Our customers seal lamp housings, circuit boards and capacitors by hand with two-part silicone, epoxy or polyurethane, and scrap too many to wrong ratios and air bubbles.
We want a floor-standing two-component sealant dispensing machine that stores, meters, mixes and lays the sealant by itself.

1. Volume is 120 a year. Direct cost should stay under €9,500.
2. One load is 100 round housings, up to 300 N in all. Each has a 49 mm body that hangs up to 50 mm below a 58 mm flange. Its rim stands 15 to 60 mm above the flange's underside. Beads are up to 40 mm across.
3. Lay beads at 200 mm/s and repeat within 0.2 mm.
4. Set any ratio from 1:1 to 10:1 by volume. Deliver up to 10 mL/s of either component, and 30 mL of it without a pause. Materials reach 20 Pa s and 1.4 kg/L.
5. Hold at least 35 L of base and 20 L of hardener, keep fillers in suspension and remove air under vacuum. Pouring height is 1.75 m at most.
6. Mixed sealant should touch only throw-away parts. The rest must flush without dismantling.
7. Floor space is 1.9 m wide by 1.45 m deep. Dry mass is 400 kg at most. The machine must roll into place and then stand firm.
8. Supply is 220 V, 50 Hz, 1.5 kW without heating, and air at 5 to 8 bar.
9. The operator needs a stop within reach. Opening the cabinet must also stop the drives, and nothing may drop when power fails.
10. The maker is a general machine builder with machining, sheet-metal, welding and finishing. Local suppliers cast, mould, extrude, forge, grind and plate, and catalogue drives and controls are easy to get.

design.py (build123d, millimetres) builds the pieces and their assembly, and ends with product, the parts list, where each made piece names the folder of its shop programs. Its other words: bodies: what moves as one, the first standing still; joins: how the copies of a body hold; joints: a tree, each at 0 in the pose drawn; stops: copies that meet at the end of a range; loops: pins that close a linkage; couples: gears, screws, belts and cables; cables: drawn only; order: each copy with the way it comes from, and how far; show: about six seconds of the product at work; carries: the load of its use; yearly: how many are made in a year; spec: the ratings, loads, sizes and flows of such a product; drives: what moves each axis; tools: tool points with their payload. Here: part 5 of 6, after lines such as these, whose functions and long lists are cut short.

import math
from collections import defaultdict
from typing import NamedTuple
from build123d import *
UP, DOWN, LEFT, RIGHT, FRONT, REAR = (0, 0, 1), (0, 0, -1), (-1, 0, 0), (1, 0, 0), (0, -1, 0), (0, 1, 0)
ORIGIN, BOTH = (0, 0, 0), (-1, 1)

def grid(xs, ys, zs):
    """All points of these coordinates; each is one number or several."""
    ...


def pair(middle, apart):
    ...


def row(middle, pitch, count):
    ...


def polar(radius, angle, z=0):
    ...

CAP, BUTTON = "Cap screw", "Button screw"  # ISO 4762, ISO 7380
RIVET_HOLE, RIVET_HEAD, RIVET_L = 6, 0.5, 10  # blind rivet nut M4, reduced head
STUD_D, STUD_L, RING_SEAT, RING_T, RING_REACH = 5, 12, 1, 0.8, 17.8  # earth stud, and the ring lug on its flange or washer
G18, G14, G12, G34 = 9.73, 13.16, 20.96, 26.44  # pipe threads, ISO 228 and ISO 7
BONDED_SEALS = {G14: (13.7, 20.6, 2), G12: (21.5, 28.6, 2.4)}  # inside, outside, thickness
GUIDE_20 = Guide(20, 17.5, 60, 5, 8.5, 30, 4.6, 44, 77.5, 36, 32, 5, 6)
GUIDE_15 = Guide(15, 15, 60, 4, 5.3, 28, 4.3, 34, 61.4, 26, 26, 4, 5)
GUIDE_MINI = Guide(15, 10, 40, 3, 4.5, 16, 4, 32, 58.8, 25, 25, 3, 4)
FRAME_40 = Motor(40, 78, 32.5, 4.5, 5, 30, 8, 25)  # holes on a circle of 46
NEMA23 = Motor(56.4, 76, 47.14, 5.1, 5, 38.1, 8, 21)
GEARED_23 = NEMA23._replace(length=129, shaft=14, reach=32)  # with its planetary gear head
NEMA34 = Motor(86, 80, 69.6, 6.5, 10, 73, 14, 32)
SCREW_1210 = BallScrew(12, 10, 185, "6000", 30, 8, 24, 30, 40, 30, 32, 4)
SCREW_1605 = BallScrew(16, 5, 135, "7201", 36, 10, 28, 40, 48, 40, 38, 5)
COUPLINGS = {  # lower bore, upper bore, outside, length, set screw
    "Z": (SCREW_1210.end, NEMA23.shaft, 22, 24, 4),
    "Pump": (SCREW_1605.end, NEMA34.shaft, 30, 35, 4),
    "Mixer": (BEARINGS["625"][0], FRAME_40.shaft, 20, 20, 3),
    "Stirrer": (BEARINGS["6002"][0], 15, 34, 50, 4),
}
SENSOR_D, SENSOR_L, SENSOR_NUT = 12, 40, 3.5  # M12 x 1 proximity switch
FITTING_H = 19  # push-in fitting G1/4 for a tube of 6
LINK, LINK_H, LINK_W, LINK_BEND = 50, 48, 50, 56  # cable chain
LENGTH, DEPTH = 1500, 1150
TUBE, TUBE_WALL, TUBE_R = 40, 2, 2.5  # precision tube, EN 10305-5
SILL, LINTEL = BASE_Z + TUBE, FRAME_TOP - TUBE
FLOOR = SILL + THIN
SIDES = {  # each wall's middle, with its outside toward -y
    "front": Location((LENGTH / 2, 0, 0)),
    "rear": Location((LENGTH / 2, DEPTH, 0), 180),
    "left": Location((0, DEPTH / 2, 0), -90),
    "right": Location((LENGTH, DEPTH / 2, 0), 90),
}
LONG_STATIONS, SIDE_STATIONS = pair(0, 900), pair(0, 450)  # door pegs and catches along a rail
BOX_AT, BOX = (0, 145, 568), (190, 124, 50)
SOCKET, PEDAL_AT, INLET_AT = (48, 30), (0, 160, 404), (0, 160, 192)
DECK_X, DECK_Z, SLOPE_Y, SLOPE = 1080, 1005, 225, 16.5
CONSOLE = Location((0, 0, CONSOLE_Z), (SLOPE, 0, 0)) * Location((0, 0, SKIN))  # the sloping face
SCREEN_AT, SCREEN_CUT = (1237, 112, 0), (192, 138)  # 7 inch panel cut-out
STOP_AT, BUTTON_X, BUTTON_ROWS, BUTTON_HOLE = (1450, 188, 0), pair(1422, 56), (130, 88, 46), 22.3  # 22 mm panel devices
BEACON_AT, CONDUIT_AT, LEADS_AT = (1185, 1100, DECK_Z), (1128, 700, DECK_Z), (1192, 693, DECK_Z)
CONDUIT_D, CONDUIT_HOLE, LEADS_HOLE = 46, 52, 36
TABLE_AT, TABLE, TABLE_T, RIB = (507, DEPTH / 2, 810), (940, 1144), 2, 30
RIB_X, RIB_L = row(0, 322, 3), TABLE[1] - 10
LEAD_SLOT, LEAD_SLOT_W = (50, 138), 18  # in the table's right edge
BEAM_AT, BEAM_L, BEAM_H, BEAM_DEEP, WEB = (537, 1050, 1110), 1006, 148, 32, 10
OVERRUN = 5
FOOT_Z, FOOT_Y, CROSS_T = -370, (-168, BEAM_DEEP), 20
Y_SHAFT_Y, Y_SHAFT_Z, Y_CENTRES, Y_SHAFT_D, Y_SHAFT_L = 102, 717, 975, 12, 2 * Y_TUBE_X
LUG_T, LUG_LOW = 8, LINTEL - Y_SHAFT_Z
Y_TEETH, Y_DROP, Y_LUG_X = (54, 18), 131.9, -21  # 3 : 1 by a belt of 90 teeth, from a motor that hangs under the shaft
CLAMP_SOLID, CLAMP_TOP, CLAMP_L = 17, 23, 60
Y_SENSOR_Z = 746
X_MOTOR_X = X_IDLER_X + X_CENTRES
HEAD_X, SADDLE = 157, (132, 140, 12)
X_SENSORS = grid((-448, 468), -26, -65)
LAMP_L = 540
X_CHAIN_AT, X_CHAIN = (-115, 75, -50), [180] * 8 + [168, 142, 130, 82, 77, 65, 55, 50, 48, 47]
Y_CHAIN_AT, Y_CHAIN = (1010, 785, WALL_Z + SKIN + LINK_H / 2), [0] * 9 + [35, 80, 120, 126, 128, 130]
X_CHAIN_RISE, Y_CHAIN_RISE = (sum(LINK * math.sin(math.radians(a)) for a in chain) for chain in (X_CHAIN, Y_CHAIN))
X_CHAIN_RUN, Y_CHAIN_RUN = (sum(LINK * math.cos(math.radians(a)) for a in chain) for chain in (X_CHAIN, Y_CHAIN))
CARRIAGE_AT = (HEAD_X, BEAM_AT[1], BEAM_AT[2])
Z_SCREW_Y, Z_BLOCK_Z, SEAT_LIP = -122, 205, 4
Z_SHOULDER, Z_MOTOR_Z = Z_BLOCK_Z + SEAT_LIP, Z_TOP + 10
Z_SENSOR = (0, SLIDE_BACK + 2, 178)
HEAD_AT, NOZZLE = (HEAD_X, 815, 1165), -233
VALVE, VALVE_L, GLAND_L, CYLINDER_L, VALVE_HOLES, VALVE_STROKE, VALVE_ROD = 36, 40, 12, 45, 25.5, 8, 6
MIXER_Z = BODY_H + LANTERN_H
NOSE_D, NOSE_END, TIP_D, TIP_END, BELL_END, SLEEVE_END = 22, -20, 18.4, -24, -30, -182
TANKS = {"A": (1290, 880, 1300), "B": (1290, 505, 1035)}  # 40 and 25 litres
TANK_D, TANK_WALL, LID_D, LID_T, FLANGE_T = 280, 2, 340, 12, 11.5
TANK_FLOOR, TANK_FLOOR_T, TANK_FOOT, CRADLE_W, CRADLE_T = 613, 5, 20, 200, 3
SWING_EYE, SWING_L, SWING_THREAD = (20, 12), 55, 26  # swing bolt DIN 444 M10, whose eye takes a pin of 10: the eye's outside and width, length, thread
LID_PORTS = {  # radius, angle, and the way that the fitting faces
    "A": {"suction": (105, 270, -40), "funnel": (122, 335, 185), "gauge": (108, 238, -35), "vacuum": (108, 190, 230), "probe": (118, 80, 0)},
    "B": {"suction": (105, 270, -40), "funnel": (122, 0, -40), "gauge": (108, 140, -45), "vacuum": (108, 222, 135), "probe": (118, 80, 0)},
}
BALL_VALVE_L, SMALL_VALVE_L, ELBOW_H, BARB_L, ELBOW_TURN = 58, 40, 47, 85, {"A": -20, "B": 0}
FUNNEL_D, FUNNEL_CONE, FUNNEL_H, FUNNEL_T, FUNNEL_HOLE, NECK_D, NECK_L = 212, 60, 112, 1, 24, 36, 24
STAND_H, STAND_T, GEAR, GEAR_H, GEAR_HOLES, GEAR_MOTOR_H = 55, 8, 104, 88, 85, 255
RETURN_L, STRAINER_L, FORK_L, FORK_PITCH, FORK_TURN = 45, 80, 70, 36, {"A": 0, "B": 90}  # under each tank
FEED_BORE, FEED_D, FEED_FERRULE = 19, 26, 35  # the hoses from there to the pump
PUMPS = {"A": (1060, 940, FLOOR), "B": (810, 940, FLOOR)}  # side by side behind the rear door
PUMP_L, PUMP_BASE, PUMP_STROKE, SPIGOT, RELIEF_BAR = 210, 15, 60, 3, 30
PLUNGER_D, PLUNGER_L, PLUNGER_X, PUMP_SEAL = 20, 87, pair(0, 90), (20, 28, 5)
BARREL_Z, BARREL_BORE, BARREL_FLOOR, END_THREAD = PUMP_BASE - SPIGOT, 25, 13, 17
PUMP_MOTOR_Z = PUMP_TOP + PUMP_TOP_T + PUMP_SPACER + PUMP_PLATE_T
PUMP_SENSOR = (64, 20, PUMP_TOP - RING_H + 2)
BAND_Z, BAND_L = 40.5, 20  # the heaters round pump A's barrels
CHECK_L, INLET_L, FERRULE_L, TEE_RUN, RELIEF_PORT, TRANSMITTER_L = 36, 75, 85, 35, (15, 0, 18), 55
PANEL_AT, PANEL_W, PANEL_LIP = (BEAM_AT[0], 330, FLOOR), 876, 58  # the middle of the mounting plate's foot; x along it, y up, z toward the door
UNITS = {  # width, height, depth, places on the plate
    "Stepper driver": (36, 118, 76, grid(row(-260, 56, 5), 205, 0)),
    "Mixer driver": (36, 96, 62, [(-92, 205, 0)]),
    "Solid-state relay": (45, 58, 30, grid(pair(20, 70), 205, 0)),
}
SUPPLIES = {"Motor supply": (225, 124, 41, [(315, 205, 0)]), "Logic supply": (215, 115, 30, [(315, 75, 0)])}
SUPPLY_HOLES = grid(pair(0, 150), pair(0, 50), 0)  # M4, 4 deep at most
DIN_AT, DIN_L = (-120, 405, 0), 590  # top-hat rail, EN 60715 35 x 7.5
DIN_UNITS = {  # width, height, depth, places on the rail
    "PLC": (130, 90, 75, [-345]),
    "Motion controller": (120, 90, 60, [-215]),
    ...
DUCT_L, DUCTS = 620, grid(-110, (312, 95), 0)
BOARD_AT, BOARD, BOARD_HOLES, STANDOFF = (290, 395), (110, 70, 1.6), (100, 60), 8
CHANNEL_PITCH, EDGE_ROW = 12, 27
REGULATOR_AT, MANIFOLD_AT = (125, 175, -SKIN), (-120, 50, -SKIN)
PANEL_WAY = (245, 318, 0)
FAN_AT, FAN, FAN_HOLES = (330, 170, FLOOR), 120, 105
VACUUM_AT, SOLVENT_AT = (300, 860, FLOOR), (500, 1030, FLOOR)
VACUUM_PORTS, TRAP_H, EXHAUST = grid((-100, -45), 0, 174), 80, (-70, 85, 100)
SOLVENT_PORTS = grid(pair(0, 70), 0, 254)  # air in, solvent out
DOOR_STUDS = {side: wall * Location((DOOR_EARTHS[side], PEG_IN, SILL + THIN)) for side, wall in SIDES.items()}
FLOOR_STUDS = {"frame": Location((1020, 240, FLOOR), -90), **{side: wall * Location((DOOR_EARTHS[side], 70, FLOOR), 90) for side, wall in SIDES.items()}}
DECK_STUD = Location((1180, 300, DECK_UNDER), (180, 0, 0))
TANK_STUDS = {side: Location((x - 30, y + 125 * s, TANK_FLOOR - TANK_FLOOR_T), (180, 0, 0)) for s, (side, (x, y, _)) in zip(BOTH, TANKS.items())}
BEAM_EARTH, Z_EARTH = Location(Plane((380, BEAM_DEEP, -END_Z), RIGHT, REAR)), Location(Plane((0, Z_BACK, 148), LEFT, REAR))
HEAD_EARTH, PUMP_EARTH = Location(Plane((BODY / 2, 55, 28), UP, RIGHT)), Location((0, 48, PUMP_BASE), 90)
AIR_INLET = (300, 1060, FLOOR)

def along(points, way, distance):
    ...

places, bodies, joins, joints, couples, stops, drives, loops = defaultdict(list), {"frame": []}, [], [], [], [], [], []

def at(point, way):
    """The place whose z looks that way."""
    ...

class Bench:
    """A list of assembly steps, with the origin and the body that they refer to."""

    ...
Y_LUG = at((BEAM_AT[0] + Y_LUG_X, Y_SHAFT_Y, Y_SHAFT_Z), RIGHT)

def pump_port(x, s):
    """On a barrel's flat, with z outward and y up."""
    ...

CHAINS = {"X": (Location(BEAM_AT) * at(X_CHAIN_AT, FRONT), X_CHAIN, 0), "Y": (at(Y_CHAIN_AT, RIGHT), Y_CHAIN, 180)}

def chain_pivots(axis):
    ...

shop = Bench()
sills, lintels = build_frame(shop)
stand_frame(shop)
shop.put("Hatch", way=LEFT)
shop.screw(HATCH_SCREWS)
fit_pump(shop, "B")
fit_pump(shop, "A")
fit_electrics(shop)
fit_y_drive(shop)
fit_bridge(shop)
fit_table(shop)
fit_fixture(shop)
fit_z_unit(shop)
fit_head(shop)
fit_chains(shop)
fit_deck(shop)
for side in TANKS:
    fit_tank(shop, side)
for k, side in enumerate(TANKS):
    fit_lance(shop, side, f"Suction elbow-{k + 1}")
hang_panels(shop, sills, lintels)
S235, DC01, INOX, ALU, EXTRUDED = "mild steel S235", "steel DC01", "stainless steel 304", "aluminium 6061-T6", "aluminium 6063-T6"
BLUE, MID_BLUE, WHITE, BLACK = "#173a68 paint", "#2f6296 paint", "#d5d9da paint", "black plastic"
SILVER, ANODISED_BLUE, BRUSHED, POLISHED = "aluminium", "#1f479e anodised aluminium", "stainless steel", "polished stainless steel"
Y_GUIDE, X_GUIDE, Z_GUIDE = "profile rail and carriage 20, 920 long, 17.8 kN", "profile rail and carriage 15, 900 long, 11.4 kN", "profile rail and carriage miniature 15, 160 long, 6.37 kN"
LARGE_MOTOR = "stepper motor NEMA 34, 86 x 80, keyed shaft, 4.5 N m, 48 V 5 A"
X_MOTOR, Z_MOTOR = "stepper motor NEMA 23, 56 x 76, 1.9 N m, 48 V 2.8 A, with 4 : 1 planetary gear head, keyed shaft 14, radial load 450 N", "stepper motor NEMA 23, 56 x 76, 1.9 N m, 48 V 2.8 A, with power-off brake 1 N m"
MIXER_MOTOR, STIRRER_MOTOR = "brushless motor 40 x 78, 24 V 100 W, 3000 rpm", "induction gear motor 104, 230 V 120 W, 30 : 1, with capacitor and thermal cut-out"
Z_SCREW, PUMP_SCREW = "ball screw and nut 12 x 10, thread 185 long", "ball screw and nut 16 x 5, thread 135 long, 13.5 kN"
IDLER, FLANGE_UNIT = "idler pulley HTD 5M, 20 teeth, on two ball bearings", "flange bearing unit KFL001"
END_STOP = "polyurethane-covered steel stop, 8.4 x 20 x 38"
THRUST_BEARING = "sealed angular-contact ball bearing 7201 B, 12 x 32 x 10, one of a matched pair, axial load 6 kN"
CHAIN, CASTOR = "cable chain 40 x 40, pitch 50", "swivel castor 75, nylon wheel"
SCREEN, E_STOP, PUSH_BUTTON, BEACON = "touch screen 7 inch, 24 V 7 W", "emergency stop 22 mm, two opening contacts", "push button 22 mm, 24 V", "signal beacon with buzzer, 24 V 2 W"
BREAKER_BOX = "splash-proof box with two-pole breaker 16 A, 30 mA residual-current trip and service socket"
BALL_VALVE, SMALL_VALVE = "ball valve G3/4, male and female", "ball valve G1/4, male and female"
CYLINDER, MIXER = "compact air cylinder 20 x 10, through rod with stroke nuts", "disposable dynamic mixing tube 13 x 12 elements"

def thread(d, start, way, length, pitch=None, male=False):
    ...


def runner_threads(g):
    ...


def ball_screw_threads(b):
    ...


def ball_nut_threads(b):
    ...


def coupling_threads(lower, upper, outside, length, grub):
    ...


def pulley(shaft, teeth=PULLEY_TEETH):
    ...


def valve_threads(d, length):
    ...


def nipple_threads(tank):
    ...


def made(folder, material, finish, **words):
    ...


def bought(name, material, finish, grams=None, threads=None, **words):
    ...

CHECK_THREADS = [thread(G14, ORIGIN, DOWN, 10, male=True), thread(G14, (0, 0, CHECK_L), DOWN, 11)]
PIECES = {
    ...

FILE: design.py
    "Front fascia": made("front_fascia", DC01, BLUE),
    "Rear fascia": made("rear_fascia", DC01, BLUE),
    "Lance cup": made("lance_cup", S235, BLUE),
    "Cup floor": made("cup_floor", DC01, BLUE),
    "Hatch": made("hatch", DC01, BLUE),
    "Deck": made("deck", INOX, BRUSHED),
    "Hose post": made("hose_post", DC01, "#c3cabf paint"),
    "Front door": made("front_door", DC01, WHITE),
    "Rear door": made("rear_door", DC01, WHITE),
    "Left door": made("left_door", DC01, WHITE),
    "Right door": made("right_door", DC01, WHITE),
    "Drawer front": made("drawer_front", DC01, BLUE),
    "Drawer tray": made("drawer_tray", DC01, BLUE),
    "Mounting plate": made("mounting_plate", "galvanised steel DX51D", "zinc steel"),
    "Output board": made("output_board", "FR4", "green plastic"),
    "Table": made("table", INOX, BRUSHED),
    "Table rib": made("table_rib", INOX, BRUSHED),
    "Cross rail": made("cross_rail", EXTRUDED, SILVER),
    "Bearer": made("bearer", EXTRUDED, SILVER),
    "Fixture plate": made("fixture_plate", "phenolic laminate", "#c8643c plastic"),
    "Plate stop": made("plate_stop", EXTRUDED, SILVER),
    "Y chain tray": made("y_chain_tray", DC01, BLUE),
    "Idler plate": made("idler_plate", S235, "zinc steel"),
    "Nip guard": made("nip_guard", ALU, SILVER),
    "Y shaft": made("y_shaft", "steel C45", "ground steel"),
    "Y motor plate": made("y_motor_plate", S235, "zinc steel"),
    "Cross plate": made("cross_plate", ALU, SILVER),
    "Left upright": made("left_upright", ALU, SILVER),
    "Right upright": made("right_upright", ALU, SILVER),
    "Beam": made("beam", EXTRUDED, SILVER),
    "Beam cover": made("beam_cover", DC01, BLUE),
    "Beam strip": made("beam_strip", DC01, BLUE),
    "X chain tray": made("x_chain_tray", DC01, BLUE),
    "Y chain hook": made("y_chain_hook", DC01, BLUE),
    "Saddle": made("saddle", ALU, SILVER),
    "Saddle spacer": made("saddle_spacer", ALU, SILVER),
    "Z base": made("z_base", ALU, SILVER),
    "Z bearing block": made("z_bearing_block", ALU, SILVER),
    "Bearing cap": made("bearing_cap", S235, "zinc steel"),
    "Z motor plate": made("z_motor_plate", ALU, SILVER),
    "Z slide": made("z_slide", ALU, SILVER),
    "Z cover": made("z_cover", DC01, MID_BLUE),
    "Chain mast": made("chain_mast", DC01, MID_BLUE),
    "Head plate": made("head_plate", ALU, SILVER),
    "Valve mount": made("valve_mount", ALU, SILVER),
    "Valve body": made("valve_body", ALU, ANODISED_BLUE),
    "Valve block": made("valve_block", "stainless steel 303", "dark grey steel"),
    "Valve gland": made("valve_gland", ALU, SILVER),
    "Valve rod": made("valve_rod", "stainless steel 303", "chrome", threads=[thread(4, (0, 0, VALVE_L + GLAND_L), UP, 8, male=True)]),
    "Lantern": made("lantern", ALU, ANODISED_BLUE),
    "Mixer spindle": made("mixer_spindle", "stainless steel 420", "ground steel"),
    "Valve nose": made("valve_nose", "stainless steel 303", BRUSHED, threads=[thread(NOSE_D, (0, 0, NOSE_END), UP, 11, 1.5, True)]),
    "Mixer sleeve": made("mixer_sleeve", ALU, SILVER, threads=[thread(NOSE_D, (0, 0, -8), DOWN, 13, 1.5)]),
    "Tank shell A": made("tank_shell_a", INOX, POLISHED),
    "Tank shell B": made("tank_shell_b", INOX, POLISHED),
    "Tank floor": made("tank_floor", INOX, BRUSHED),
    "Tank flange": made("tank_flange", INOX, BRUSHED),
    "Tank foot": made("tank_foot", INOX, BRUSHED),
    "Pipe socket": made("pipe_socket", INOX, BRUSHED),
    "Clevis": made("clevis", INOX, BRUSHED),
    "Lid A": made("lid_a", INOX, BRUSHED),
    "Lid B": made("lid_b", INOX, BRUSHED),
    "Stand post": made("stand_post", INOX, BRUSHED),
    "Stand plate": made("stand_plate", ALU, SILVER),
    "Stirrer housing": made("stirrer_housing", INOX, BRUSHED),
    "Stirrer shaft A": made("stirrer_shaft_a", INOX, BRUSHED),
    "Stirrer shaft B": made("stirrer_shaft_b", INOX, BRUSHED),
    "Coupling guard": made("coupling_guard", INOX, BRUSHED),
    "Bearing spacer": made("bearing_spacer", INOX, BRUSHED),
    "Blade hub": made("blade_hub", INOX, BRUSHED),
    "Blade": made("blade", INOX, BRUSHED),
    "Funnel": made("funnel", INOX, POLISHED),
    "Lance A": made("lance_a", INOX, BRUSHED),
    "Lance B": made("lance_b", INOX, BRUSHED),
    "Pump base": made("pump_base", ALU, SILVER),
    "Pump barrel": made("pump_barrel", "stainless steel 303", BRUSHED),
    "Pump gland": made("pump_gland", "brass C360", "brass"),
    "Plunger": made("plunger", "stainless steel 420", "ground steel"),
    "Pump column": made("pump_column", "hardened shaft steel", "ground steel"),
    "Crosshead": made("crosshead", ALU, SILVER),
    "Pump top plate": made("pump_top_plate", ALU, SILVER),
    "Pump motor plate": made("pump_motor_plate", ALU, SILVER),
    "Levelling foot": bought("levelling foot M16 x 130, pad 100", "steel", "chrome", 450, [thread(16, (0, 0, 34), UP, 116, male=True)]),
    "Castor fork": bought(CASTOR, "steel", "zinc steel", 330),
    "Castor wheel": bought(CASTOR, "PA6", "#d9d5b8 plastic"),
    "Magnetic catch": bought("magnet catch 60 N", "ferrite magnet", "white plastic"),
    "Switching catch": bought("magnet catch 60 N with two-channel safety reed switch, 24 V 0.5 A", "ferrite magnet", "white plastic"),
    "Drawer catch": bought("magnet catch 20 N", "ferrite magnet", "white plastic"),
    "Door pull": bought("snap-in flush pull 72 x 36", "ABS", "chrome"),
    "Clinch nut M3": {"bought": "CLINCH M3"},
    "Clinch nut M4": {"bought": "CLINCH M4"},
    "Clinch nut M5": {"bought": "CLINCH M5"},
    "Rivet nut": bought("blind rivet nut M4, reduced head, sheet 0.5-3, steel", "steel", "zinc steel", threads=[thread(4, (0, 0, -RIVET_L), UP, 4.5)]),
    "Clinch stud": {"bought": "STUD M5x12"},
    "Washer M5": {"bought": "ISO7089 M5"},
    "Weld stud": bought("weld stud M5 x 12, ISO 13918 PT, A2", INOX, BRUSHED, threads=[thread(5, (0, 0, 2), UP, 10, male=True)]),
    "Ring terminal": bought("insulated ring lug M5 for 2.5 mm2", "copper", "tin", 0.85),
    "Flange nut": bought("serrated flange nut M5, class 8, zinc plated, DIN 6923", "steel", "zinc steel", threads=[thread(5, ORIGIN, UP, 5)]),
    "Edge trim": bought("edge trim for 2 mm sheet", "PA6", BLACK),
    "Nut M4": {"bought": "ISO4032 M4"},
    "Standoff": {"bought": "STANDOFF M3x8"},
    "Set screw M3": {"bought": "ISO4026 M3x4"},
    "Set screw M4": {"bought": "ISO4026 M4x6"},
    "Nut M5": {"bought": "ISO4032 M5"},
    "Nut M6": {"bought": "ISO4032 M6"},
    "Nut M8": {"bought": "ISO4032 M8"},
    "Nut M16": {"bought": "ISO4032 M16"},
    "Washer M8": {"bought": "ISO7089 M8"},
    "Washer M16": {"bought": "ISO7089 M16"},
    **{name: {"bought": name.replace("Dowel", "ISO2338")} for name in places if name.startswith("Dowel")},
    **{name: bought(name.replace("Key", "parallel key DIN 6885 A"), "steel", "bright steel") for name in places if name.startswith("Key")},
    "Plate pin": bought("spring pin ISO 8752 6 x 12, A2", INOX, BRUSHED),
    "Cross pin": bought("spring pin ISO 8752 5 x 30, A2", INOX, BRUSHED),
    "Clevis pin": bought("spring pin ISO 8752 10 x 20, A2", INOX, BRUSHED),
    "Lock nut M10": bought("bearing lock nut M10 x 1", "steel", "blackened steel", threads=[thread(10, ORIGIN, UP, 8, 1)]),
    "Lock nut M12": bought("bearing lock nut M12 x 1", "steel", "blackened steel", threads=[thread(12, ORIGIN, UP, 8, 1)]),
    "Switch nut": bought("thin lock nut M12 x 1", "brass", "nickel", threads=[thread(SENSOR_D, ORIGIN, UP, SENSOR_NUT, 1)]),
    "Panel nut": bought("ring nut M22 x 1.5", "PA6", BLACK, threads=[thread(22, ORIGIN, UP, 5, 1.5)]),
    "Slot nut": bought("slot nut, slot 6, M5", "steel", "zinc steel", threads=[thread(5, (0, 0, -0.6), DOWN, 4.4)]),
    "Corner bracket": bought("die-cast corner bracket 20 x 28 for slot 6", "aluminium", SILVER),
    "Motor spacer": bought("aluminium spacer 6.4 x 12 x 60", "aluminium", SILVER),
    "Stop sleeve": bought(END_STOP, "TPU", "black rubber"),
    "Stop core": bought(END_STOP, "steel", "zinc steel"),
    "Stop ring": bought("polyurethane buffer ring 16 x 26 x 16", "TPU", "black rubber"),
    "Column bush": bought("sintered bronze bush 16 x 22 x 25", "bronze", "bronze"),
    "Spindle bush": bought("sintered bronze bush 5 x 10 x 10", "bronze", "bronze"),
    "Plunger seal": bought("rod seal 20 x 28 x 5, FKM", "rubber FKM", "black rubber"),
    "Valve seal": bought("rod seal 6 x 12 x 4, FKM", "rubber FKM", "black rubber"),
    "Back-up ring": bought("back-up ring 6 x 12 x 1.5, glass-filled PTFE", "PTFE", "white plastic"),
    "Spindle seal": bought("spring-loaded rotary seal 5 x 8 x 3, carbon-filled PTFE, 50 bar", "PTFE", BLACK, flexible=True),
    "Small bonded seal": bought("bonded seal G1/4, stainless steel and FKM", INOX, BRUSHED),
    "Large bonded seal": bought("bonded seal G1/2, stainless steel and FKM", INOX, BRUSHED),
    "Tank trim": bought("edge seal strip with lip for 1.5 mm sheet, 0.92 m", "rubber EPDM", "black rubber"),
    "Stirrer seal": bought("shaft seal 16 x 28 x 7, FKM", "rubber FKM", "black rubber"),
    "Lid seal": bought("O-ring 285 x 4, FKM", "rubber FKM", "black rubber"),
    "Valve O-ring": bought("O-ring 16 x 1.5, FKM", "rubber FKM", "black rubber"),
    "Nose O-ring": bought("O-ring 4 x 1, FKM", "rubber FKM", "black rubber"),
    "Y rail": bought(Y_GUIDE, "bearing steel", "ground steel", 2030),
    "Y runner": bought(Y_GUIDE, "bearing steel", "ground steel", 300, runner_threads(GUIDE_20)),
    "X rail": bought(X_GUIDE, "bearing steel", "ground steel", 1300),
    "X runner": bought(X_GUIDE, "bearing steel", "ground steel", 180, runner_threads(GUIDE_15)),
    "Z rail": bought(Z_GUIDE, "bearing steel", "ground steel", 170),
    "Z runner": bought(Z_GUIDE, "bearing steel", "ground steel", 92, runner_threads(GUIDE_MINI)),
    "Y motor": bought(LARGE_MOTOR, "steel", "black paint", 2200),
    "Y motor shaft": bought(LARGE_MOTOR, "steel", "ground steel"),
    "X motor": bought(X_MOTOR, "steel", "black paint", 1850),
    "X motor shaft": bought(X_MOTOR, "steel", "ground steel"),
    "Z motor": bought(Z_MOTOR, "steel", "black paint", 1400),
    "Z motor shaft": bought(Z_MOTOR, "steel", "ground steel"),
    "Pump motor": bought(LARGE_MOTOR, "steel", "black paint", 2200),
    "Pump motor shaft": bought(LARGE_MOTOR, "steel", "ground steel"),
    "Mixer motor": bought(MIXER_MOTOR, "steel", "black paint", 620),
    "Mixer motor shaft": bought(MIXER_MOTOR, "steel", "ground steel"),
    "Stirrer motor": bought(STIRRER_MOTOR, "aluminium", "#77797b paint", 5600),
    "Stirrer motor shaft": bought(STIRRER_MOTOR, "steel", "ground steel"),
    "Z coupling": bought("beam coupling 8 to 8", "aluminium", SILVER, threads=coupling_threads(*COUPLINGS["Z"])),
    "Pump coupling": bought("backlash-free jaw coupling 30 x 35, 12 N m, bores 10 and 14 with keyways", "aluminium", SILVER, threads=coupling_threads(*COUPLINGS["Pump"])),
    "Stirrer coupling": bought("Oldham coupling 34 x 50, 40 N m, bores 15 with keyways", INOX, BRUSHED, threads=coupling_threads(*COUPLINGS["Stirrer"])),
    "Mixer coupling": bought("beam coupling 5 to 8", "aluminium", SILVER, threads=coupling_threads(*COUPLINGS["Mixer"])),
    "Pulley 14": pulley(GEARED_23.shaft),
    "Pulley 12": pulley(Y_SHAFT_D),
    "Shaft pulley": pulley(Y_SHAFT_D, Y_TEETH[0]),
    "Motor pulley": pulley(NEMA34.shaft, Y_TEETH[1]),
    "Idler": bought(IDLER, "aluminium", SILVER),
    "Idler sleeve": bought(IDLER, "steel", "bright steel"),
    "X belt": bought("open timing belt HTD 5M, 15 wide, 1990 long", "rubber", "black rubber", flexible=True),
    "Y belt": bought("open timing belt HTD 5M, 15 wide, 2050 long", "rubber", "black rubber", flexible=True),
    "Y motor belt": bought("timing belt HTD 450-5M, 15 wide", "rubber", "black rubber", flexible=True),
    "Belt clamp": bought("toothed belt clamp HTD 5M, 15 mm belt", "aluminium", SILVER, threads=[*[thread(4, p, REAR, 11) for p in grid(pair(0, 24), -CLAMP_SOLID, 6.5)], *[thread(4, p, DOWN, 11) for p in grid(pair(0, 12), -12.5, CLAMP_TOP)]]),
    "Flange bearing": bought(FLANGE_UNIT, "zinc", "zinc"),
    "Flange bearing insert": bought(FLANGE_UNIT, "bearing steel", "bright steel", threads=[thread(4, (0, -6, 15.5), FRONT, 4)]),
    "Z ball screw": bought(Z_SCREW, "bearing steel", "bright steel", threads=ball_screw_threads(SCREW_1210)),
    "Z ball nut": bought(Z_SCREW, "bearing steel", "grey steel", threads=ball_nut_threads(SCREW_1210)),
    "Pump ball screw": bought(PUMP_SCREW, "bearing steel", "bright steel", threads=ball_screw_threads(SCREW_1605)),
    "Pump ball nut": bought(PUMP_SCREW, "bearing steel", "grey steel", threads=ball_nut_threads(SCREW_1605)),
    "Proximity switch": bought("inductive proximity switch M12 x 1, 24 V, 4 mm on all metals", "brass", "nickel", 20, [thread(SENSOR_D, (0, 0, 3), UP, SENSOR_L - 8, 1, True)]),
    "Chain link": bought(CHAIN, "PA6-GF30", BLACK),
    "Chain end": bought(CHAIN, "PA6-GF30", BLACK),
    "Chain pins": bought(CHAIN, "acetal", "#d6b93c plastic"),
    "Conduit holder": bought(f"conduit holder for a corrugated conduit of {CONDUIT_D} outside", "PA6", BLACK),
    "Hose clamp": bought("twin hose clamp 22", "PP", "#4a4f50 plastic"),
    "Conduit grommet": bought("snap-in bush 52", "PA6", BLACK),
    "Lead grommet": bought("snap-in bush 36", "PA6", BLACK),
    "Floor grommet": bought("snap-in bush 36 for thin sheet", "PA6", BLACK),
    "Work lamp": bought("LED batten 24 V 8 W", "PC", "white plastic", 120),
    "Touch screen": bought(SCREEN, "ABS", "#6f716a plastic", 520),
    "Screen glass": bought(SCREEN, "glass", "#8c92f0 plastic"),
    "Stop button": bought(E_STOP, "PA6", "#c9b23a plastic", threads=[thread(22, ORIGIN, DOWN, 16, 1.5, True)]),
    "Stop mushroom": bought(E_STOP, "PA6", "#e0484c plastic"),
    "Push button": bought(PUSH_BUTTON, "PA6", "chrome", threads=[thread(22, ORIGIN, DOWN, 16, 1.5, True)]),
    "Green button cap": bought(PUSH_BUTTON, "PC", "#3f8a62 plastic"),
    "Amber button cap": bought(PUSH_BUTTON, "PC", "#d9a05a plastic"),
    "Black button cap": bought(PUSH_BUTTON, "PC", BLACK),
    "Beacon": bought(BEACON, "ABS", "#cfcfc4 plastic", 150, [thread(22, ORIGIN, DOWN, 16, 1.5, True)]),
    "Beacon lens": bought(BEACON, "PC", "#b81c1c plastic", 50),
    "Beacon cap": bought(BEACON, "ABS", "#cfcfc4 plastic"),
    "Breaker box": bought(BREAKER_BOX, "ABS", "#1c2530 plastic"),
    "Breaker and socket": bought(BREAKER_BOX, "PA6", "white plastic", 220),
    "Breaker box lid": bought(BREAKER_BOX, "PC", "#aeb9bb plastic"),
    "Mains socket": bought("mains inlet module IEC C20, 250 V 16 A, snap-in, cut-out 48 x 30", "PA6", BLACK),
    "Mains plug": bought("mains connector IEC C19, 250 V 16 A", "PVC", BLACK),
    "Pedal socket": bought("foot switch socket, 3 poles, snap-in", "PA6", BLACK),
    "Pedal plug": bought("foot switch plug, 3 poles", "PVC", BLACK),
    "DIN rail": bought("top-hat rail 35 x 7.5", "steel", "zinc steel"),
    "Wiring duct": bought("slotted wiring duct 40 x 40", "PVC", "grey plastic"),
    "Stepper driver": bought("stepper driver 48 V 5.6 A, with ready output", "aluminium", "black paint", 300),
    "Mixer driver": bought("brushless motor driver 24 V 8 A", "aluminium", "black paint", 200),
    "Solid-state relay": bought("solid-state relay, 3 channels, 230 V 10 A", "PBT-GF30", "#d8d4c4 plastic", 110),
    "Motor supply": bought("enclosed power supply 48 V 600 W, 12.5 A, 225 x 124 x 41", "aluminium", SILVER, 980, [thread(4, p, UP, 4) for p in SUPPLY_HOLES]),
    "Logic supply": bought("enclosed power supply 24 V 350 W, 14.6 A, 215 x 115 x 30", "aluminium", SILVER, 760, [thread(4, p, UP, 4) for p in SUPPLY_HOLES]),
    "PLC": bought("PLC 24 V, 24 inputs, 2 analogue inputs, 16 outputs, 2 pulse axes", "PC-ABS", "#3b3f44 plastic", 520),
    "Motion controller": bought("three-axis motion controller 24 V", "PC-ABS", "#2b4f8a plastic", 380),
    "Safety relay": bought("safety relay 24 V, two channels, monitored manual reset, feedback loop, signal contact", "PA6", "#e0c020 plastic", 260),
    "Contactor": bought("contactor, four poles and mirror contact, 230 V 18 A, coil 24 V, finger-safe", "PA6", "#d8d4c4 plastic", 340),
    "Terminal row": bought("row of finger-safe rail terminals 2.5 mm2, with earth terminals and a fuse for each branch", "PA6", "grey plastic", 260),
    "Fan": bought("fan 120 x 25, 24 V 3 W", "PBT-GF30", BLACK),
    "Air regulator": bought("air filter regulator G1/4 with gauge and pressure switch", "aluminium", SILVER, 420),
    "Valve manifold": bought("manifold with four 5/2 solenoid valves, 24 V 3 W", "aluminium", SILVER, 750),
    "Vacuum pump": bought("rotary vane vacuum pump 230 V 370 W", "aluminium", "#5c6670 paint", 8500, [thread(G14, p, DOWN, 14) for p in VACUUM_PORTS]),
    "Vacuum trap": bought("inlet trap G1/4 with float shut-off", "PC", "clear", threads=[thread(G14, ORIGIN, DOWN, 10, male=True)]),
    "Lead bush": bought("rubber lead bush 12", "rubber EPDM", "black rubber"),
    "Solvent tank": bought("stainless pressure pot 2 L, 8 bar, with dip tube and relief valve", INOX, BRUSHED, threads=[thread(G14, p, DOWN, 14) for p in SOLVENT_PORTS]),
    "Tank heater": bought("splash-proof silicone heating plate 230 V 400 W with thermostat and thermal fuse", "silicone", "#b5482a plastic"),
    "Pump heater": bought("double-insulated silicone heating band 230 V 40 W with thermostat and thermal fuse", "silicone", "#b5482a plastic"),
    "Swing bolt": bought("swing bolt DIN 444 M10 x 55, A2", INOX, BRUSHED, threads=[thread(10, (0, 0, SWING_L), DOWN, SWING_THREAD, male=True)]),
    "Eye nut": bought("eye nut DIN 582 M10, A2", INOX, BRUSHED, threads=[thread(10, ORIGIN, UP, 12)]),
    "Ball valve": bought(BALL_VALVE, INOX, BRUSHED, threads=valve_threads(G34, BALL_VALVE_L)),
    "Valve lever": bought(BALL_VALVE, "steel", "#1c3fa0 plastic", 45),
    "Vacuum valve": bought(SMALL_VALVE, INOX, BRUSHED, threads=valve_threads(G14, SMALL_VALVE_L)),
    "Vacuum lever": bought(SMALL_VALVE, "PA6", "#c8403c plastic"),
    "Flush tee": bought("push-in tee 6-8-6, FKM seals, 10 bar", "brass", "nickel"),
    "Tube fitting": bought("push-in pneumatic fitting G1/4, 6 mm tube, straight, 10 bar", "brass", "nickel", threads=[thread(G14, ORIGIN, DOWN, 7, male=True)]),
    "Suction elbow": bought("elbow G3/4 with hose tail 28", INOX, BRUSHED, threads=[thread(G34, ORIGIN, DOWN, 13, male=True)]),
    "Funnel nipple A": bought("S-union G3/4, offset 50", INOX, BRUSHED, threads=nipple_threads("A")),
    "Funnel nipple B": bought("barrel nipple G3/4 x 230", INOX, BRUSHED, threads=nipple_threads("B")),
    "Return tee": bought("street tee G3/4 with hose ferrule", INOX, BRUSHED, threads=[thread(G34, ORIGIN, DOWN, 13, male=True), thread(G34, (0, 0, RETURN_L), DOWN, 14)]),
    "Strainer": bought("Y strainer G3/4, male and female, full bore", INOX, BRUSHED, 420, [thread(G34, ORIGIN, UP, 13, male=True), thread(G34, (0, 0, -STRAINER_L), UP, 14)]),
    "Hose fork": bought("fork G3/4 with two ferrules for hose of 19", INOX, BRUSHED, 260, [thread(G34, ORIGIN, DOWN, 13, male=True)]),
    "Vacuum gauge": bought("vacuum gauge 50, G1/4", INOX, "chrome", 110, [thread(G14, ORIGIN, DOWN, 11, male=True)]),
    "Level probe A": bought("float level switch, three points, 600 long, G1/4", INOX, BRUSHED, 220, [thread(G14, ORIGIN, DOWN, LID_T, male=True)]),
    "Level probe B": bought("float level switch, three points, 330 long, G1/4", INOX, BRUSHED, 160, [thread(G14, ORIGIN, DOWN, LID_T, male=True)]),
    "Suction hose A": bought("wire-reinforced soft PVC hose 27 x 34, 1.4 m", "TPE", "#c4c6c4 plastic"),
    "Suction hose B": bought("wire-reinforced soft PVC hose 27 x 34, 1.2 m", "TPE", "#c4c6c4 plastic"),
    "Hose clip": bought("worm-drive hose clip 25 to 40", INOX, BRUSHED),
    "Inlet check valve": bought("full-bore check valve G1/2, 100 bar, opens at 0.03 bar, flow from its hose of 19", INOX, BRUSHED, 190, [thread(G12, ORIGIN, DOWN, 11, male=True)]),
    "Outlet check valve": bought("ball check valve G1/4, 100 bar, flow from the male end", INOX, BRUSHED, threads=CHECK_THREADS),
    "Flush check valve": bought("check valve R1/4, 100 bar, flow from its tube of 6", INOX, BRUSHED, threads=CHECK_THREADS[:1]),
    "Head check valve": bought("check valve R1/8 with orifice, 100 bar, flow from its tube of 6", INOX, BRUSHED, threads=[thread(G18, ORIGIN, DOWN, 7, male=True)]),
    "Relief valve": bought(f"relief valve R1/4 with gauge port and bleed knob, set to {RELIEF_BAR} bar", INOX, BRUSHED, 240, [thread(G14, ORIGIN, DOWN, 9, male=True), thread(G14, RELIEF_PORT, LEFT, 11)]),
    "Pressure transmitter": bought("pressure transmitter R1/4, 0 to 60 bar, 24 V, 4 to 20 mA", INOX, BRUSHED, 70, [thread(G14, ORIGIN, DOWN, 9, male=True)]),
    "Hose elbow": bought("elbow R1/4 with hose ferrule", INOX, BRUSHED, threads=[thread(G14, ORIGIN, DOWN, 9, male=True)]),
    "Hose tee": bought("street tee R1/4 with hose ferrule", INOX, BRUSHED, threads=[thread(G14, ORIGIN, DOWN, 9, male=True), thread(G14, (0, 0, TEE_RUN), DOWN, 11)]),
    "Air cylinder": bought(CYLINDER, "aluminium", ANODISED_BLUE, 110),
    "Air piston": bought(CYLINDER, "steel", "bright steel", threads=[thread(4, (0, 0, VALVE_L + GLAND_L), UP, 10)]),
    "Mixing tube": bought(MIXER, "PP", "white plastic"),
    "Mixing element": bought(MIXER, "acetal", "white plastic"),
    "Bearing 625 inner ring": {"bought": "BEARING 625"},
    "Bearing 625 outer ring": {"bought": "BEARING 625"},
    "Bearing 6000 inner ring": {"bought": "BEARING 6000"},
    "Bearing 6000 outer ring": {"bought": "BEARING 6000"},
    "Bearing 7201 inner ring": bought(THRUST_BEARING, "bearing steel", "bright steel"),
    "Bearing 7201 outer ring": bought(THRUST_BEARING, "bearing steel", "bright steel"),
    "Bearing 6002 inner ring": {"bought": "BEARING 6002"},
    "Bearing 6002 outer ring": {"bought": "BEARING 6002"},
    **{name: {"bought": name.replace(CAP, "ISO4762").replace(BUTTON, "ISO7380")} for name in places if name.startswith((CAP, BUTTON))},
}

# ---------------------------------------------------------------- Cables and hoses
RUBBER, SHEATH, AIR_TUBE, BRAID, EARTH = "black rubber", "dark grey plastic", "white plastic", "stainless steel", "#9cb53a plastic"
PLATE_BENCH, HEAD_BENCH, FACE_BENCH = Bench(at(PANEL_AT, FRONT)), Bench(HEAD_AT), Bench(CONSOLE)
ways_used = defaultdict(int)


def stations(way):
    """(body, point) along a way; a name in it changes the body from there on."""
    body, found = "frame", []
    for item in way:
        if isinstance(item, str):
            body = item
        else:
            found.append((body, Vector(item)))
    return found


def cable(d, finish, through):
    return {"d": d, "finish": finish, "through": [[body, [round(v, 2) for v in p], [round(v, 4) for v in heading.normalized()]] for body, p, heading in through]}


def hung(d, finish, *way):
    """It flows through its points."""
    on = stations(way)
    ends = [on[0][1], *[p for _, p in on], on[-1][1]]
    return cable(d, finish, [(body, p, (p - a).normalized() + (b - p).normalized() if a is not p and b is not p else b - a) for (body, p), a, b in zip(on, ends, ends[2:])])


def laid(d, finish, *way):
    """It runs straight from corner to corner, and bends at three and a half diameters."""
    on = stations(way)
    through = [(*on[0], on[1][1] - on[0][1])]
    for (_, a), (body, p), (_, b) in zip(on, on[1:], on[2:]):
        u, v = (p - a).normalized(), (b - p).normalized()
        tangent = min(3.5 * d * math.tan(math.radians(u.get_angle(v) / 2)), 0.49 * (p - a).length, 0.49 * (b - p).length)
        through += [(body, p - u * tangent, u), (body, p + v * tangent, v)] if tangent > 1 else [(body, p, v)]
    return cable(d, finish, [*through, (*on[-1], on[-1][1] - on[-2][1])])


def spread(way, radius, count):
    """The next free place in a bush or a duct."""
    ways_used[way] += 1
    return Vector(polar(radius * math.sqrt(ways_used[way] / count), 137.5 * ways_used[way]))


def terminal(unit, pole=0, copy=0):
    """On the mounting plate."""
    if unit in UNITS | SUPPLIES:
        width, height, depth, spots = (UNITS | SUPPLIES)[unit]
        return spots[copy][0] - width / 2 + 8, spots[copy][1] + pole * height / 9, depth
    if unit in DIN_UNITS:
        _, height, depth, xs = DIN_UNITS[unit]
        return xs[copy] + 10 * pole, DIN_AT[1] - 0.38 * height, 0.6 * depth
    return BOARD_AT[0] + CHANNEL_PITCH * pole, BOARD_AT[1] + EDGE_ROW * (2 * copy - 1), STANDOFF + 10


def into_duct(*where):
    """From a terminal over to the upper duct, and down into it."""
    (x, y, z), lane = terminal(*where), spread("duct", 12, 90)
    inside = min(x, DUCTS[0][0] + DUCT_L / 2 + 12)
    return [PLATE_BENCH.point(p) for p in ((x, y, z), (x, y, z + 40), (inside, DUCTS[0][1] + lane.X, z + 40), (inside, DUCTS[0][1] + lane.X, 22 + lane.Y))]


def link(d, one, other):
    return laid(d, SHEATH, *into_duct(*one), *into_duct(*other)[::-1])


def to_front(*where):
    """From a terminal out into the room before the mounting plate."""
    x, y, z = terminal(*where)
    return [PLATE_BENCH.point((x, y, z)), PLATE_BENCH.point((x, y, 141 + spread("front", 25, 60).X))]


def to_rear(*where):
    """From a terminal through the mounting plate's bush."""
    mouth, start = Vector(PANEL_WAY) + spread("bush", 19, 29), to_front(*where)
    return [*start, PLATE_BENCH.point(mouth + Vector(0, 0, PANEL_AT[1] - start[1][1])), PLATE_BENCH.point(mouth - Vector(0, 0, 70))]


def to_deck(*where):
    """On from there, and up through the deck between the tanks."""
    start, mouth = to_rear(*where), Vector(LEADS_AT) + spread("deck", 9, 6)
    return [*start, (mouth.X, mouth.Y, start[-1][2]), mouth + Vector(0, 0, 30)]


def to_console(*where):
    start = to_front(*where)
    lane = DECK_X + TUBE + 26 + spread("console", 14, 10).X
    return [*start, (lane, *start[1][1:]), (lane, start[1][1], 830)]


def through_chain(axis, across, up):
    plane, pivots, way = Bench(CHAINS[axis][0]), chain_pivots(axis), []
    for k, (pivot, heading) in enumerate(zip(pivots, CHAINS[axis][1])):
        way += [f"{axis.lower()} link {k + 1}", plane.to(Location(pivot, heading)).point((LINK / 2, up, across))]
    return way


def to_bridge(across, up, *where):
    """Up in front of the bridge's travel, back under the table, and through the Y chain."""
    start, (x, y, z), level = to_front(*where), Y_CHAIN_AT, TABLE_AT[2] - TABLE_T - RIB / 2
    slot_y, lane = TABLE_AT[1] + sum(LEAD_SLOT) / 2 - 2 * across - up, 862 + across
    return [*start, (lane, 140 + up, start[1][2]), (lane, 140 + up, level), (lane, slot_y - 115 + across, level), (TABLE_AT[0] + TABLE[0] / 2 + 10, slot_y + 10, level), (x + across, y - LINK, z + up), *through_chain("Y", across, up), "y"]


def under_x_motor(across, up):
    """Out of the Y chain's end, and to the left."""
    return [(x, 1141 - 1.3 * up, 1074) for x in (Y_CHAIN_AT[0] + across, 920)]


def to_carriage(across, up, *where):
    """On behind the beam, and through the X chain."""
    x, y, z = Vector(BEAM_AT) + Vector(X_CHAIN_AT)
    way = [*to_bridge(across, up, *where), *under_x_motor(across, up), (820, y - across, 1112 + across), (x + 250, y - across, 1112 + across), (x + 110, y - across, z - up)]
    return [*way, *through_chain("X", across, up), "x", (x + X_CHAIN_RUN, y - across, z + X_CHAIN_RISE + up)]


def supply_leads():
    box = Bench(at(BOX_AT, LEFT))
    drivers = [("Stepper driver", -3, k) for k in range(5)]
    return [
        hung(10, RUBBER, (-44, *INLET_AT[1:]), (-60, 150, 184), (-54, 118, 148), (-38, 74, 92), (-26, 20, 40), (-28, -60, 6), (-60, -420, 6)),
        laid(8, RUBBER, (26, *INLET_AT[1:]), (75, *INLET_AT[1:]), (75, BOX_AT[1] - 6, BOX_AT[2] - 6), box.point((-6, 6, 33)), box.point((-48, 6, 33))),
        laid(8, RUBBER, box.point((-48, -6, 33)), box.point((5, -6, 33)), (110, BOX_AT[1] + 5, BOX_AT[2] + 6), *to_front("Terminal row", -7)[::-1]),
        link(5, ("Terminal row", -5), ("Contactor", 1)),
        link(5, ("Contactor", -1), ("Contactor", 1, 1)),
        link(4, ("Contactor", -0.5), ("Contactor", 1.5, 1)),
        link(5, ("Contactor", -1, 1), ("Motor supply", 3)),
        link(5, ("Terminal row", -3), ("Logic supply", 3)),
        *[link(5, ("Contactor", -1.5, 1), ("Solid-state relay", 3, k)) for k in range(2)],
        *[link(4, ("Motor supply", k - 3), driver) for k, driver in enumerate(drivers)],
        *[link(4, ("Logic supply", k - 3), load) for k, load in enumerate([("PLC", -5), ("Motion controller", -5), ("Contactor", 1.5), ("Terminal row", 0), ("Safety relay", -1.5)])],
        *[link(4, ("Contactor", -0.5, 1), load) for load in (("Mixer driver", -3), ("Output board", -3))],
    ]


def earth_leads():
    """The welded frame, the deck, both tanks, both pumps, the bridge, the carriage and the head have leads from the earth terminals; each door has a slack one from the floor."""

    def ring(stud, out=0, up=0):
        return Bench(stud).point((RING_REACH + out, 0, RING_SEAT + 2 + up))

    def onto(stud):
        return ring(stud, 30, 40), ring(stud, 30), ring(stud)

    beam, carriage, head = (Location(origin) * spot for origin, spot in ((BEAM_AT, BEAM_EARTH), (CARRIAGE_AT, Z_EARTH), (HEAD_AT, HEAD_EARTH)))
    return [
        *[laid(3, EARTH, *to_rear("Terminal row", 5.5 + k), (x - 135, y - 90, 460), (x - 135, y + 140, 460), (x, y + 96, 460), *onto(Location((x, y, z)) * PUMP_EARTH)) for k, (x, y, z) in enumerate(PUMPS.values())],
        laid(3, EARTH, *to_bridge(6.5, -10, "Terminal row", 4.5), under_x_motor(6.5, -10)[0], (965, 1154, 1074), *onto(beam)),
        laid(3, EARTH, *to_carriage(-13, 6, "Terminal row", 3.5), (HEAD_X - 44, 1138, 1445), (HEAD_X - 44, 1030, 1445), *onto(carriage)),
        laid(3, EARTH, *to_carriage(-8, 6, "Terminal row", 2.5), (HEAD_X - 20, 1133, 1445), (HEAD_X - 4, 1060, 1600), "z", (HEAD_X + 8, 846, 1600), (HEAD_X + 8, 846, 1400), ring(head, 90), ring(head)),
        laid(3, EARTH, *to_front("Terminal row", 7), *onto(FLOOR_STUDS["frame"])),
        laid(3, EARTH, *to_console("Terminal row", 6), *onto(DECK_STUD)),
        *[laid(3, EARTH, *to_rear("Terminal row", 4 + k), (1240, 692, 550), *onto(stud)) for k, stud in enumerate(TANK_STUDS.values())],
        *[hung(3, EARTH, ring(FLOOR_STUDS[side]), ring(FLOOR_STUDS[side], 25, 6), ring(FLOOR_STUDS[side], 30, 120), ring(DOOR_STUDS[side], 60, 70), ring(DOOR_STUDS[side], 25, 6), ring(DOOR_STUDS[side])) for side in SIDES],
    ]

def door_leads():
    """Four cores to each of the four reed switches, whose two channels are put in series at the terminal row."""

    def catch(side, x):
        return [Bench(SIDES[side]).point((x, y, LINTEL - drop)) for y, drop in ((TUBE + 25, 60), (TUBE + 25, 12), (TUBE - 2, 12))]

    return [
        laid(4, SHEATH, *to_front("Terminal row", -2), (300, 190, 560), *catch("front", LONG_STATIONS[0])),
        laid(4, SHEATH, *to_front("Terminal row", -1), (1435, 200, 560), *catch("right", SIDE_STATIONS[0])),
        laid(4, SHEATH, *to_rear("Terminal row", 1), (200, 420, 560), *catch("left", SIDE_STATIONS[0])),
        laid(4, SHEATH, *to_rear("Terminal row", 2), (935, 420, 560), (935, 1085, 560), *catch("rear", LONG_STATIONS[0])),
        link(4, ("Terminal row", 3), ("Safety relay", -0.5)),
    ]


def control_leads():
    knobs = [(*STOP_AT[:2], -42), *grid(BUTTON_X, BUTTON_ROWS, -42), (SCREEN_AT[0], SCREEN_AT[1] - 20, -38)]
    inputs = [("Safety relay", -1), ("Safety relay", 0), *[("PLC", pole) for pole in range(-3, 3)]]  # the stop, the amber reset button, and the rest
    regulator, manifold = PLATE_BENCH.to(REGULATOR_AT), PLATE_BENCH.to(MANIFOLD_AT)
    return [
        *[link(4, ("Motion controller", 5 - 2 * k), ("Stepper driver", 3, k)) for k in range(3)],
        *[link(4, ("PLC", pole), unit) for pole, unit in enumerate([("Stepper driver", 3, 3), ("Stepper driver", 3, 4), ("Mixer driver", 3), ("Solid-state relay", -3, 0), ("Solid-state relay", -3, 1)])],
        *[link(4, ("Safety relay", 0.5), ("Contactor", 0, k)) for k in range(2)],
        *[link(3, ("Safety relay", 1 + k / 2), (unit, -4)) for k, unit in enumerate(("PLC", "Motion controller"))],
        *[link(3, ("PLC", pole + 0.5), ("Output board", pole, 1)) for pole in (-2, -1, 0, 1, 3)],
        link(3, ("Stepper driver", 2, 2), ("Output board", 2, 1)),
        link(3, ("Output board", 2), ("Stepper driver", 1, 2)),
        link(5, ("PLC", -1), ("Motion controller", -3)),
        *[laid(5, SHEATH, *to_console(*where), FACE_BENCH.point((x, y, z - 50)), FACE_BENCH.point((x, y, z))) for (x, y, z), where in zip(knobs, inputs)],
        laid(4, SHEATH, *to_console("Output board", 3), (DECK_X + 20, 280, 830), (DECK_X + 20, BEACON_AT[1], 830), (*BEACON_AT[:2], 830), (*BEACON_AT[:2], DECK_Z - 16)),
        laid(4, SHEATH, *to_front("Logic supply", 2), (FAN_AT[0], FAN_AT[1], FLOOR + 80), (FAN_AT[0], FAN_AT[1], FLOOR + 24)),
        laid(5, SHEATH, *to_front("PLC", -5), (90, *PEDAL_AT[1:]), (26, *PEDAL_AT[1:])),
        *[laid(3, SHEATH, *to_rear("Output board", k - 2), manifold.point((x, 130, -41)), manifold.point((x, 67, -41))) for k, x in enumerate(row(0, 23, 4))],
        laid(4, SHEATH, *to_rear("PLC", 4), regulator.point((0, 110, -26)), regulator.point((0, 67, -26))),
        hung(6, RUBBER, (-44, *PEDAL_AT[1:]), (-58, 162, 398), (-84, 190, 330), (-122, 230, 237), (-177, 262, 130), (-228, 322, 8), (-285, 275, 4), (-380, 120, 4)),
        hung(6, RUBBER, (-22, BOX_AT[1] + 70, 532), (-22, BOX_AT[1] + 70, 495), (-28, 262, 354), (-48, 375, 205), (-110, 470, 50), (-175, 455, 4), (-228, 345, 4), (-222, 235, 4), (-140, 258, 12), (-55, 232, 4), (-42, 180, 4), (-120, 165, 4), (-300, 130, 4)),
    ]


def axis_leads():
    beam, carriage = Bench(BEAM_AT), Bench(CARRIAGE_AT)
    near, far = (beam.point((x, y + SENSOR_L, z)) for x, y, z in X_SENSORS)
    z_plug = carriage.point((0, Z_SCREW_Y + NEMA23.side / 2 + 6, Z_MOTOR_Z + NEMA23.length - 9))
    z_sensor, mixer_plug = carriage.point(along([Z_SENSOR], REAR, SENSOR_L)[0]), HEAD_BENCH.point((0, FRAME_40.side / 2 + 6, MIXER_Z + FRAME_40.length - 9))
    y_plug, x_plug = Bench(Y_LUG).point((0, -Y_DROP - NEMA34.side / 2 - 6, LUG_T - NEMA34.length + 9)), beam.point((X_MOTOR_X - GEARED_23.side / 2 - 6, WEB + GEARED_23.length - 9, 0))
    y_sensor = (TABLE_AT[0] + RIB_X[0], BEAM_AT[1] + FOOT_Y[1] + OVERRUN + 2 + SENSOR_L, Y_SENSOR_Z)
    return [
        laid(7, SHEATH, *to_front("Stepper driver", 0, 1), (*y_plug[:2], 400), y_plug),
        laid(3, SHEATH, *to_rear("Motion controller", 0), (y_sensor[0] + 40, 1090, 630), (y_sensor[0] + 40, 1090, Y_SENSOR_Z), (y_sensor[0] + 40, 1140, Y_SENSOR_Z), (y_sensor[0], 1140, Y_SENSOR_Z), y_sensor),
        laid(6, SHEATH, *to_bridge(0, -10, "Stepper driver", 0, 0), *under_x_motor(0, -10), (920, *x_plug[1:]), x_plug),
        laid(3, SHEATH, *to_bridge(-13, -10, "Motion controller", -1), (far[0] - 2, 1150, far[2] - 2), (far[0] - 2, far[1] + 20, far[2]), far),
        laid(3, SHEATH, *to_bridge(-7, -10, "Motion controller", -2), (far[0] + 2, 1150, far[2] + 2), (far[0] + 2, far[1] + 7, far[2] + 2), (near[0] + 30, near[1] + 7, near[2] + 2), (near[0] + 4, near[1], near[2])),
        laid(4, SHEATH, *to_bridge(12, -10, "Logic supply", -4), *under_x_motor(12, -10), (920, 1100, 1024), (890, 1055, 1024), beam.point((LAMP_L / 2, WEB / 2, -86))),
        laid(7, SHEATH, *to_carriage(11, 6, "Stepper driver", 0, 2), (z_plug[0], 1114, z_plug[2]), z_plug),
        laid(3, SHEATH, *to_carriage(-3, 6, "Motion controller", -4), (HEAD_X - 34, 1128, 1445), (HEAD_X - 34, 1030, 1445), (HEAD_X - 34, 1030, z_sensor[2]), (z_sensor[0], 1020, z_sensor[2]), z_sensor),
        laid(6, SHEATH, *to_carriage(3, 6, "Mixer driver", 0), (HEAD_X - 26, 1122, 1445), (HEAD_X - 12, 1060, 1600), "z", (HEAD_X, 846, 1600), (HEAD_X, 846, 1440), (HEAD_X, 870, 1400), (HEAD_X, 870, mixer_plug[2]), mixer_plug),
    ]


def pump_lines(side):
    """Two feed hoses from the tank, the jumper between the outlets, the hose to the head, the relief valve's return, and the leads."""
    pump, k, (x, y, _), (tank_x, tank_y, _) = Bench(PUMPS[side]), "AB".index(side), PUMPS[side], TANKS[side]
    inlets = [pump.to(pump_port(u, -1)).point((0, 0, BONDED_SEALS[G12][2] + INLET_L - FEED_FERRULE)) for u in PLUNGER_X[::-1]]
    relief, elbow = (pump.to(pump_port(u, 1)).to((0, 0, BONDED_SEALS[G14][2] + CHECK_L + TEE_RUN)) for u in PLUNGER_X)
    outlet, spill = elbow.point((0, FERRULE_L, 16)), relief.point((0, FERRULE_L - 30, RELIEF_PORT[2]))
    plug, sensor = pump.point((0, -NEMA34.side / 2 - 6, PUMP_MOTOR_Z + NEMA34.length - 9)), pump.point(along([PUMP_SENSOR], UP, SENSOR_L)[0])
    transmitter, rise = relief.point(along([RELIEF_PORT], RIGHT, TRANSMITTER_L)[0]), (CONDUIT_AT[0] + 8, CONDUIT_AT[1] + 9 - 18 * k)
    socket = TANK_FLOOR - TANK_FLOOR_T - NECK_L
    fork, low, level = Bench(Location((tank_x, tank_y, socket - RETURN_L - BALL_VALVE_L - STRAINER_L), -FORK_TURN[side])), inlets[0][2], socket - RETURN_L / 2
    tails = [fork.point((u, 0, FEED_FERRULE - FORK_L)) for u in pair(0, FORK_PITCH)]
    lanes = (670, 630) if side == "A" else [tail[1] for tail in tails]
    return [
        *[laid(FEED_D, BRAID, tail, *dict.fromkeys([(*tail[:2], low), (tail[0], lane, low), (inlet[0], lane, low)]), inlet) for tail, lane, inlet in zip(tails, lanes, inlets)],
        laid(12, BRAID, *[end.point((0, FERRULE_L + up, 16 - TEE_RUN)) for end, up in ((relief, 0), (relief, 95), (elbow, 95), (elbow, 0))]),
        laid(14, BRAID, outlet, (*outlet[:2], 610), (1030, rise[1], 610), (*rise, 610), (*rise, DECK_Z - 12)),
        laid(10, BRAID, spill, (*spill[:2], level), (spill[0], tank_y, level), (tank_x - 50, tank_y, level)),
        laid(7, SHEATH, *to_rear("Stepper driver", 0, 3 + k), (x, y - 160, plug[2]), plug),
        laid(3, SHEATH, *to_rear("PLC", 2 + k), (sensor[0], y - 90, sensor[2] + 40), (*sensor[:2], sensor[2] + 40), sensor),
        laid(4, SHEATH, *to_rear("PLC", 3.5 + k), (x - 145, y - 90, 450), (x - 145, transmitter[1], 450), (x - 145, *transmitter[1:]), transmitter),
    ]


def heater_leads():
    """To pump A's barrels, and to the conduit, inside which the A and B hoses have double-insulated heating tapes with their own thermostats."""
    pump, mouth = Bench(PUMPS["A"]), Vector(CONDUIT_AT) + Vector(-4, 14, -12)
    bands = [[pump.point((x + dx, -y, BARREL_Z + BAND_Z + BAND_L / 2)) for dx, y in ((-x, 150), (-x / 2, 50), (-0.35 * x, 22))] for x in PLUNGER_X]
    return [
        *[laid(5, SHEATH, *to_rear("Solid-state relay", 2 - k, 1), (1060, 420, 470), (1060, 700, 300), *way) for k, way in enumerate(bands)],
        laid(5, SHEATH, *to_rear("Solid-state relay", -1, 1), (mouth.X + 12, mouth.Y, 600), (mouth.X + 12, mouth.Y, 800), mouth - Vector(0, 0, 60), mouth),
    ]


def tank_leads(side):
    (x, y, z), k = TANKS[side], "AB".index(side)
    gland = Vector(x, y - 58, z + STAND_H + STAND_T + GEAR_H + 16)
    probe, tube = (Vector(x, y, z) + Vector(polar(*LID_PORTS[side][port][:2], up)) for port, up in (("probe", 4), ("vacuum", SMALL_VALVE_L + FITTING_H)))
    motor_way, probe_way, vacuum_way = {
        "A": ([(1215, 690, 1115), (1272, 680, 1175), (1296, 672, 1300), (1300, 715, 1430)], [(1165, 690, 1200), (1120, 790, 1370), (1200, 1000, 1390)], [(1180, 680, 1190), (1150, 740, 1330), (1160, 830, 1410)]),
        "B": ([(1175, 650, 1075), (1190, 550, 1125), (1225, 420, 1150), (1270, 395, 1185)], [(1215, 680, 1100), (1290, 640, 1110)], [(1195, 640, 1125), (1200, 560, 1175)]),
    }[side]
    vacuum, mouth = Bench(VACUUM_AT).point(along(VACUUM_PORTS, UP, TRAP_H)[k]), Vector(LEADS_AT) + spread("deck", 9, 6)
    return [
        laid(8, RUBBER, *to_deck("Solid-state relay", 0, k), *motor_way, gland - Vector(0, 45, 0), gland),
        laid(4, RUBBER, *to_deck("PLC", 5 - k), *probe_way, probe + Vector(0, 0, 50), probe),
        laid(6, RUBBER, vacuum, (*vacuum[:2], 575), (mouth.X, mouth.Y, 575), mouth + Vector(0, 0, 30), *vacuum_way, tube + Vector(0, 0, 50), tube),
        laid(5, SHEATH, *to_rear("Solid-state relay", 1, k), (x, 692, 560), (x, y - (1 - 2 * k) * 150, 602), (x, y - (1 - 2 * k) * 100, TANK_FLOOR - TANK_FLOOR_T - 2.5)),
    ]


def air_lines():
    regulator, manifold, below = PLATE_BENCH.to(REGULATOR_AT), PLATE_BENCH.to(MANIFOLD_AT), Vector(CONDUIT_AT) - Vector(0, 0, 12)
    ports, lanes = grid(row(0, 23, 4), pair(0, 18), -68), [below + Vector(-12 + 5 * (k // 3), 6 * (k % 3 - 1), 0) for k in range(5)]
    air_in, tee = (Vector(SOLVENT_AT) + Vector(p) + Vector(0, 0, up) for p, up in zip(SOLVENT_PORTS, (FITTING_H, BONDED_SEALS[G14][2] + CHECK_L)))
    purge, flush = tee + Vector(0, 0, TEE_RUN + CHECK_L), tee + Vector(0, -FERRULE_L, 16)
    exhaust, (out_x, in_x), bush_y = Bench(VACUUM_AT).point(EXHAUST), pair(AIR_INLET[0], 13), AIR_INLET[1]
    return [
        laid(10, RUBBER, exhaust, (exhaust[0], bush_y - 40, exhaust[2]), (out_x, bush_y, exhaust[2]), (out_x, bush_y, 6), (out_x, DEPTH + 150, 6)),  # the vacuum pump's exhaust leaves the cabinet
        laid(8, "blue plastic", (in_x, DEPTH + 150, 6), (in_x, bush_y, 6), (in_x, bush_y, 400), regulator.point((-90, 0, -26)), regulator.point((-24, 0, -26))),
        laid(8, "blue plastic", *[regulator.point((x, y, -26)) for x, y in ((24, 0), (75, 0), (75, -135))], manifold.point((110, 0, -16)), manifold.point((48, 0, -16))),
        *[laid(4, AIR_TUBE, manifold.point(p), manifold.point((*p[:2], -110)), manifold.point((p[0], 414, -110)), (lane.X + 20, lane.Y, 625), (lane.X + 20, lane.Y, 800), lane - Vector(0, 0, 60), lane) for p, lane in zip(ports[:4], lanes)],
        *[laid(6, AIR_TUBE, manifold.point(p), manifold.point((*p[:2], -130)), (end.X - 60, end.Y - 60, end.Z + 70), end + Vector(0, 0, 70), end) for p, end in ((ports[4], purge), (ports[6], air_in))],
        laid(8, RUBBER, flush, flush - Vector(0, 45, 0), (flush.X, flush.Y - 45, 635), (lanes[4].X + 20, lanes[4].Y, 635), (lanes[4].X + 20, lanes[4].Y, 800), lanes[4] - Vector(0, 0, 60), lanes[4]),
        laid(7, RUBBER, *to_rear("Solid-state relay", 2, 0), (VACUUM_AT[0] + 55, VACUUM_AT[1], FLOOR + 260), (VACUUM_AT[0] + 55, VACUUM_AT[1], FLOOR + 172)),
    ]
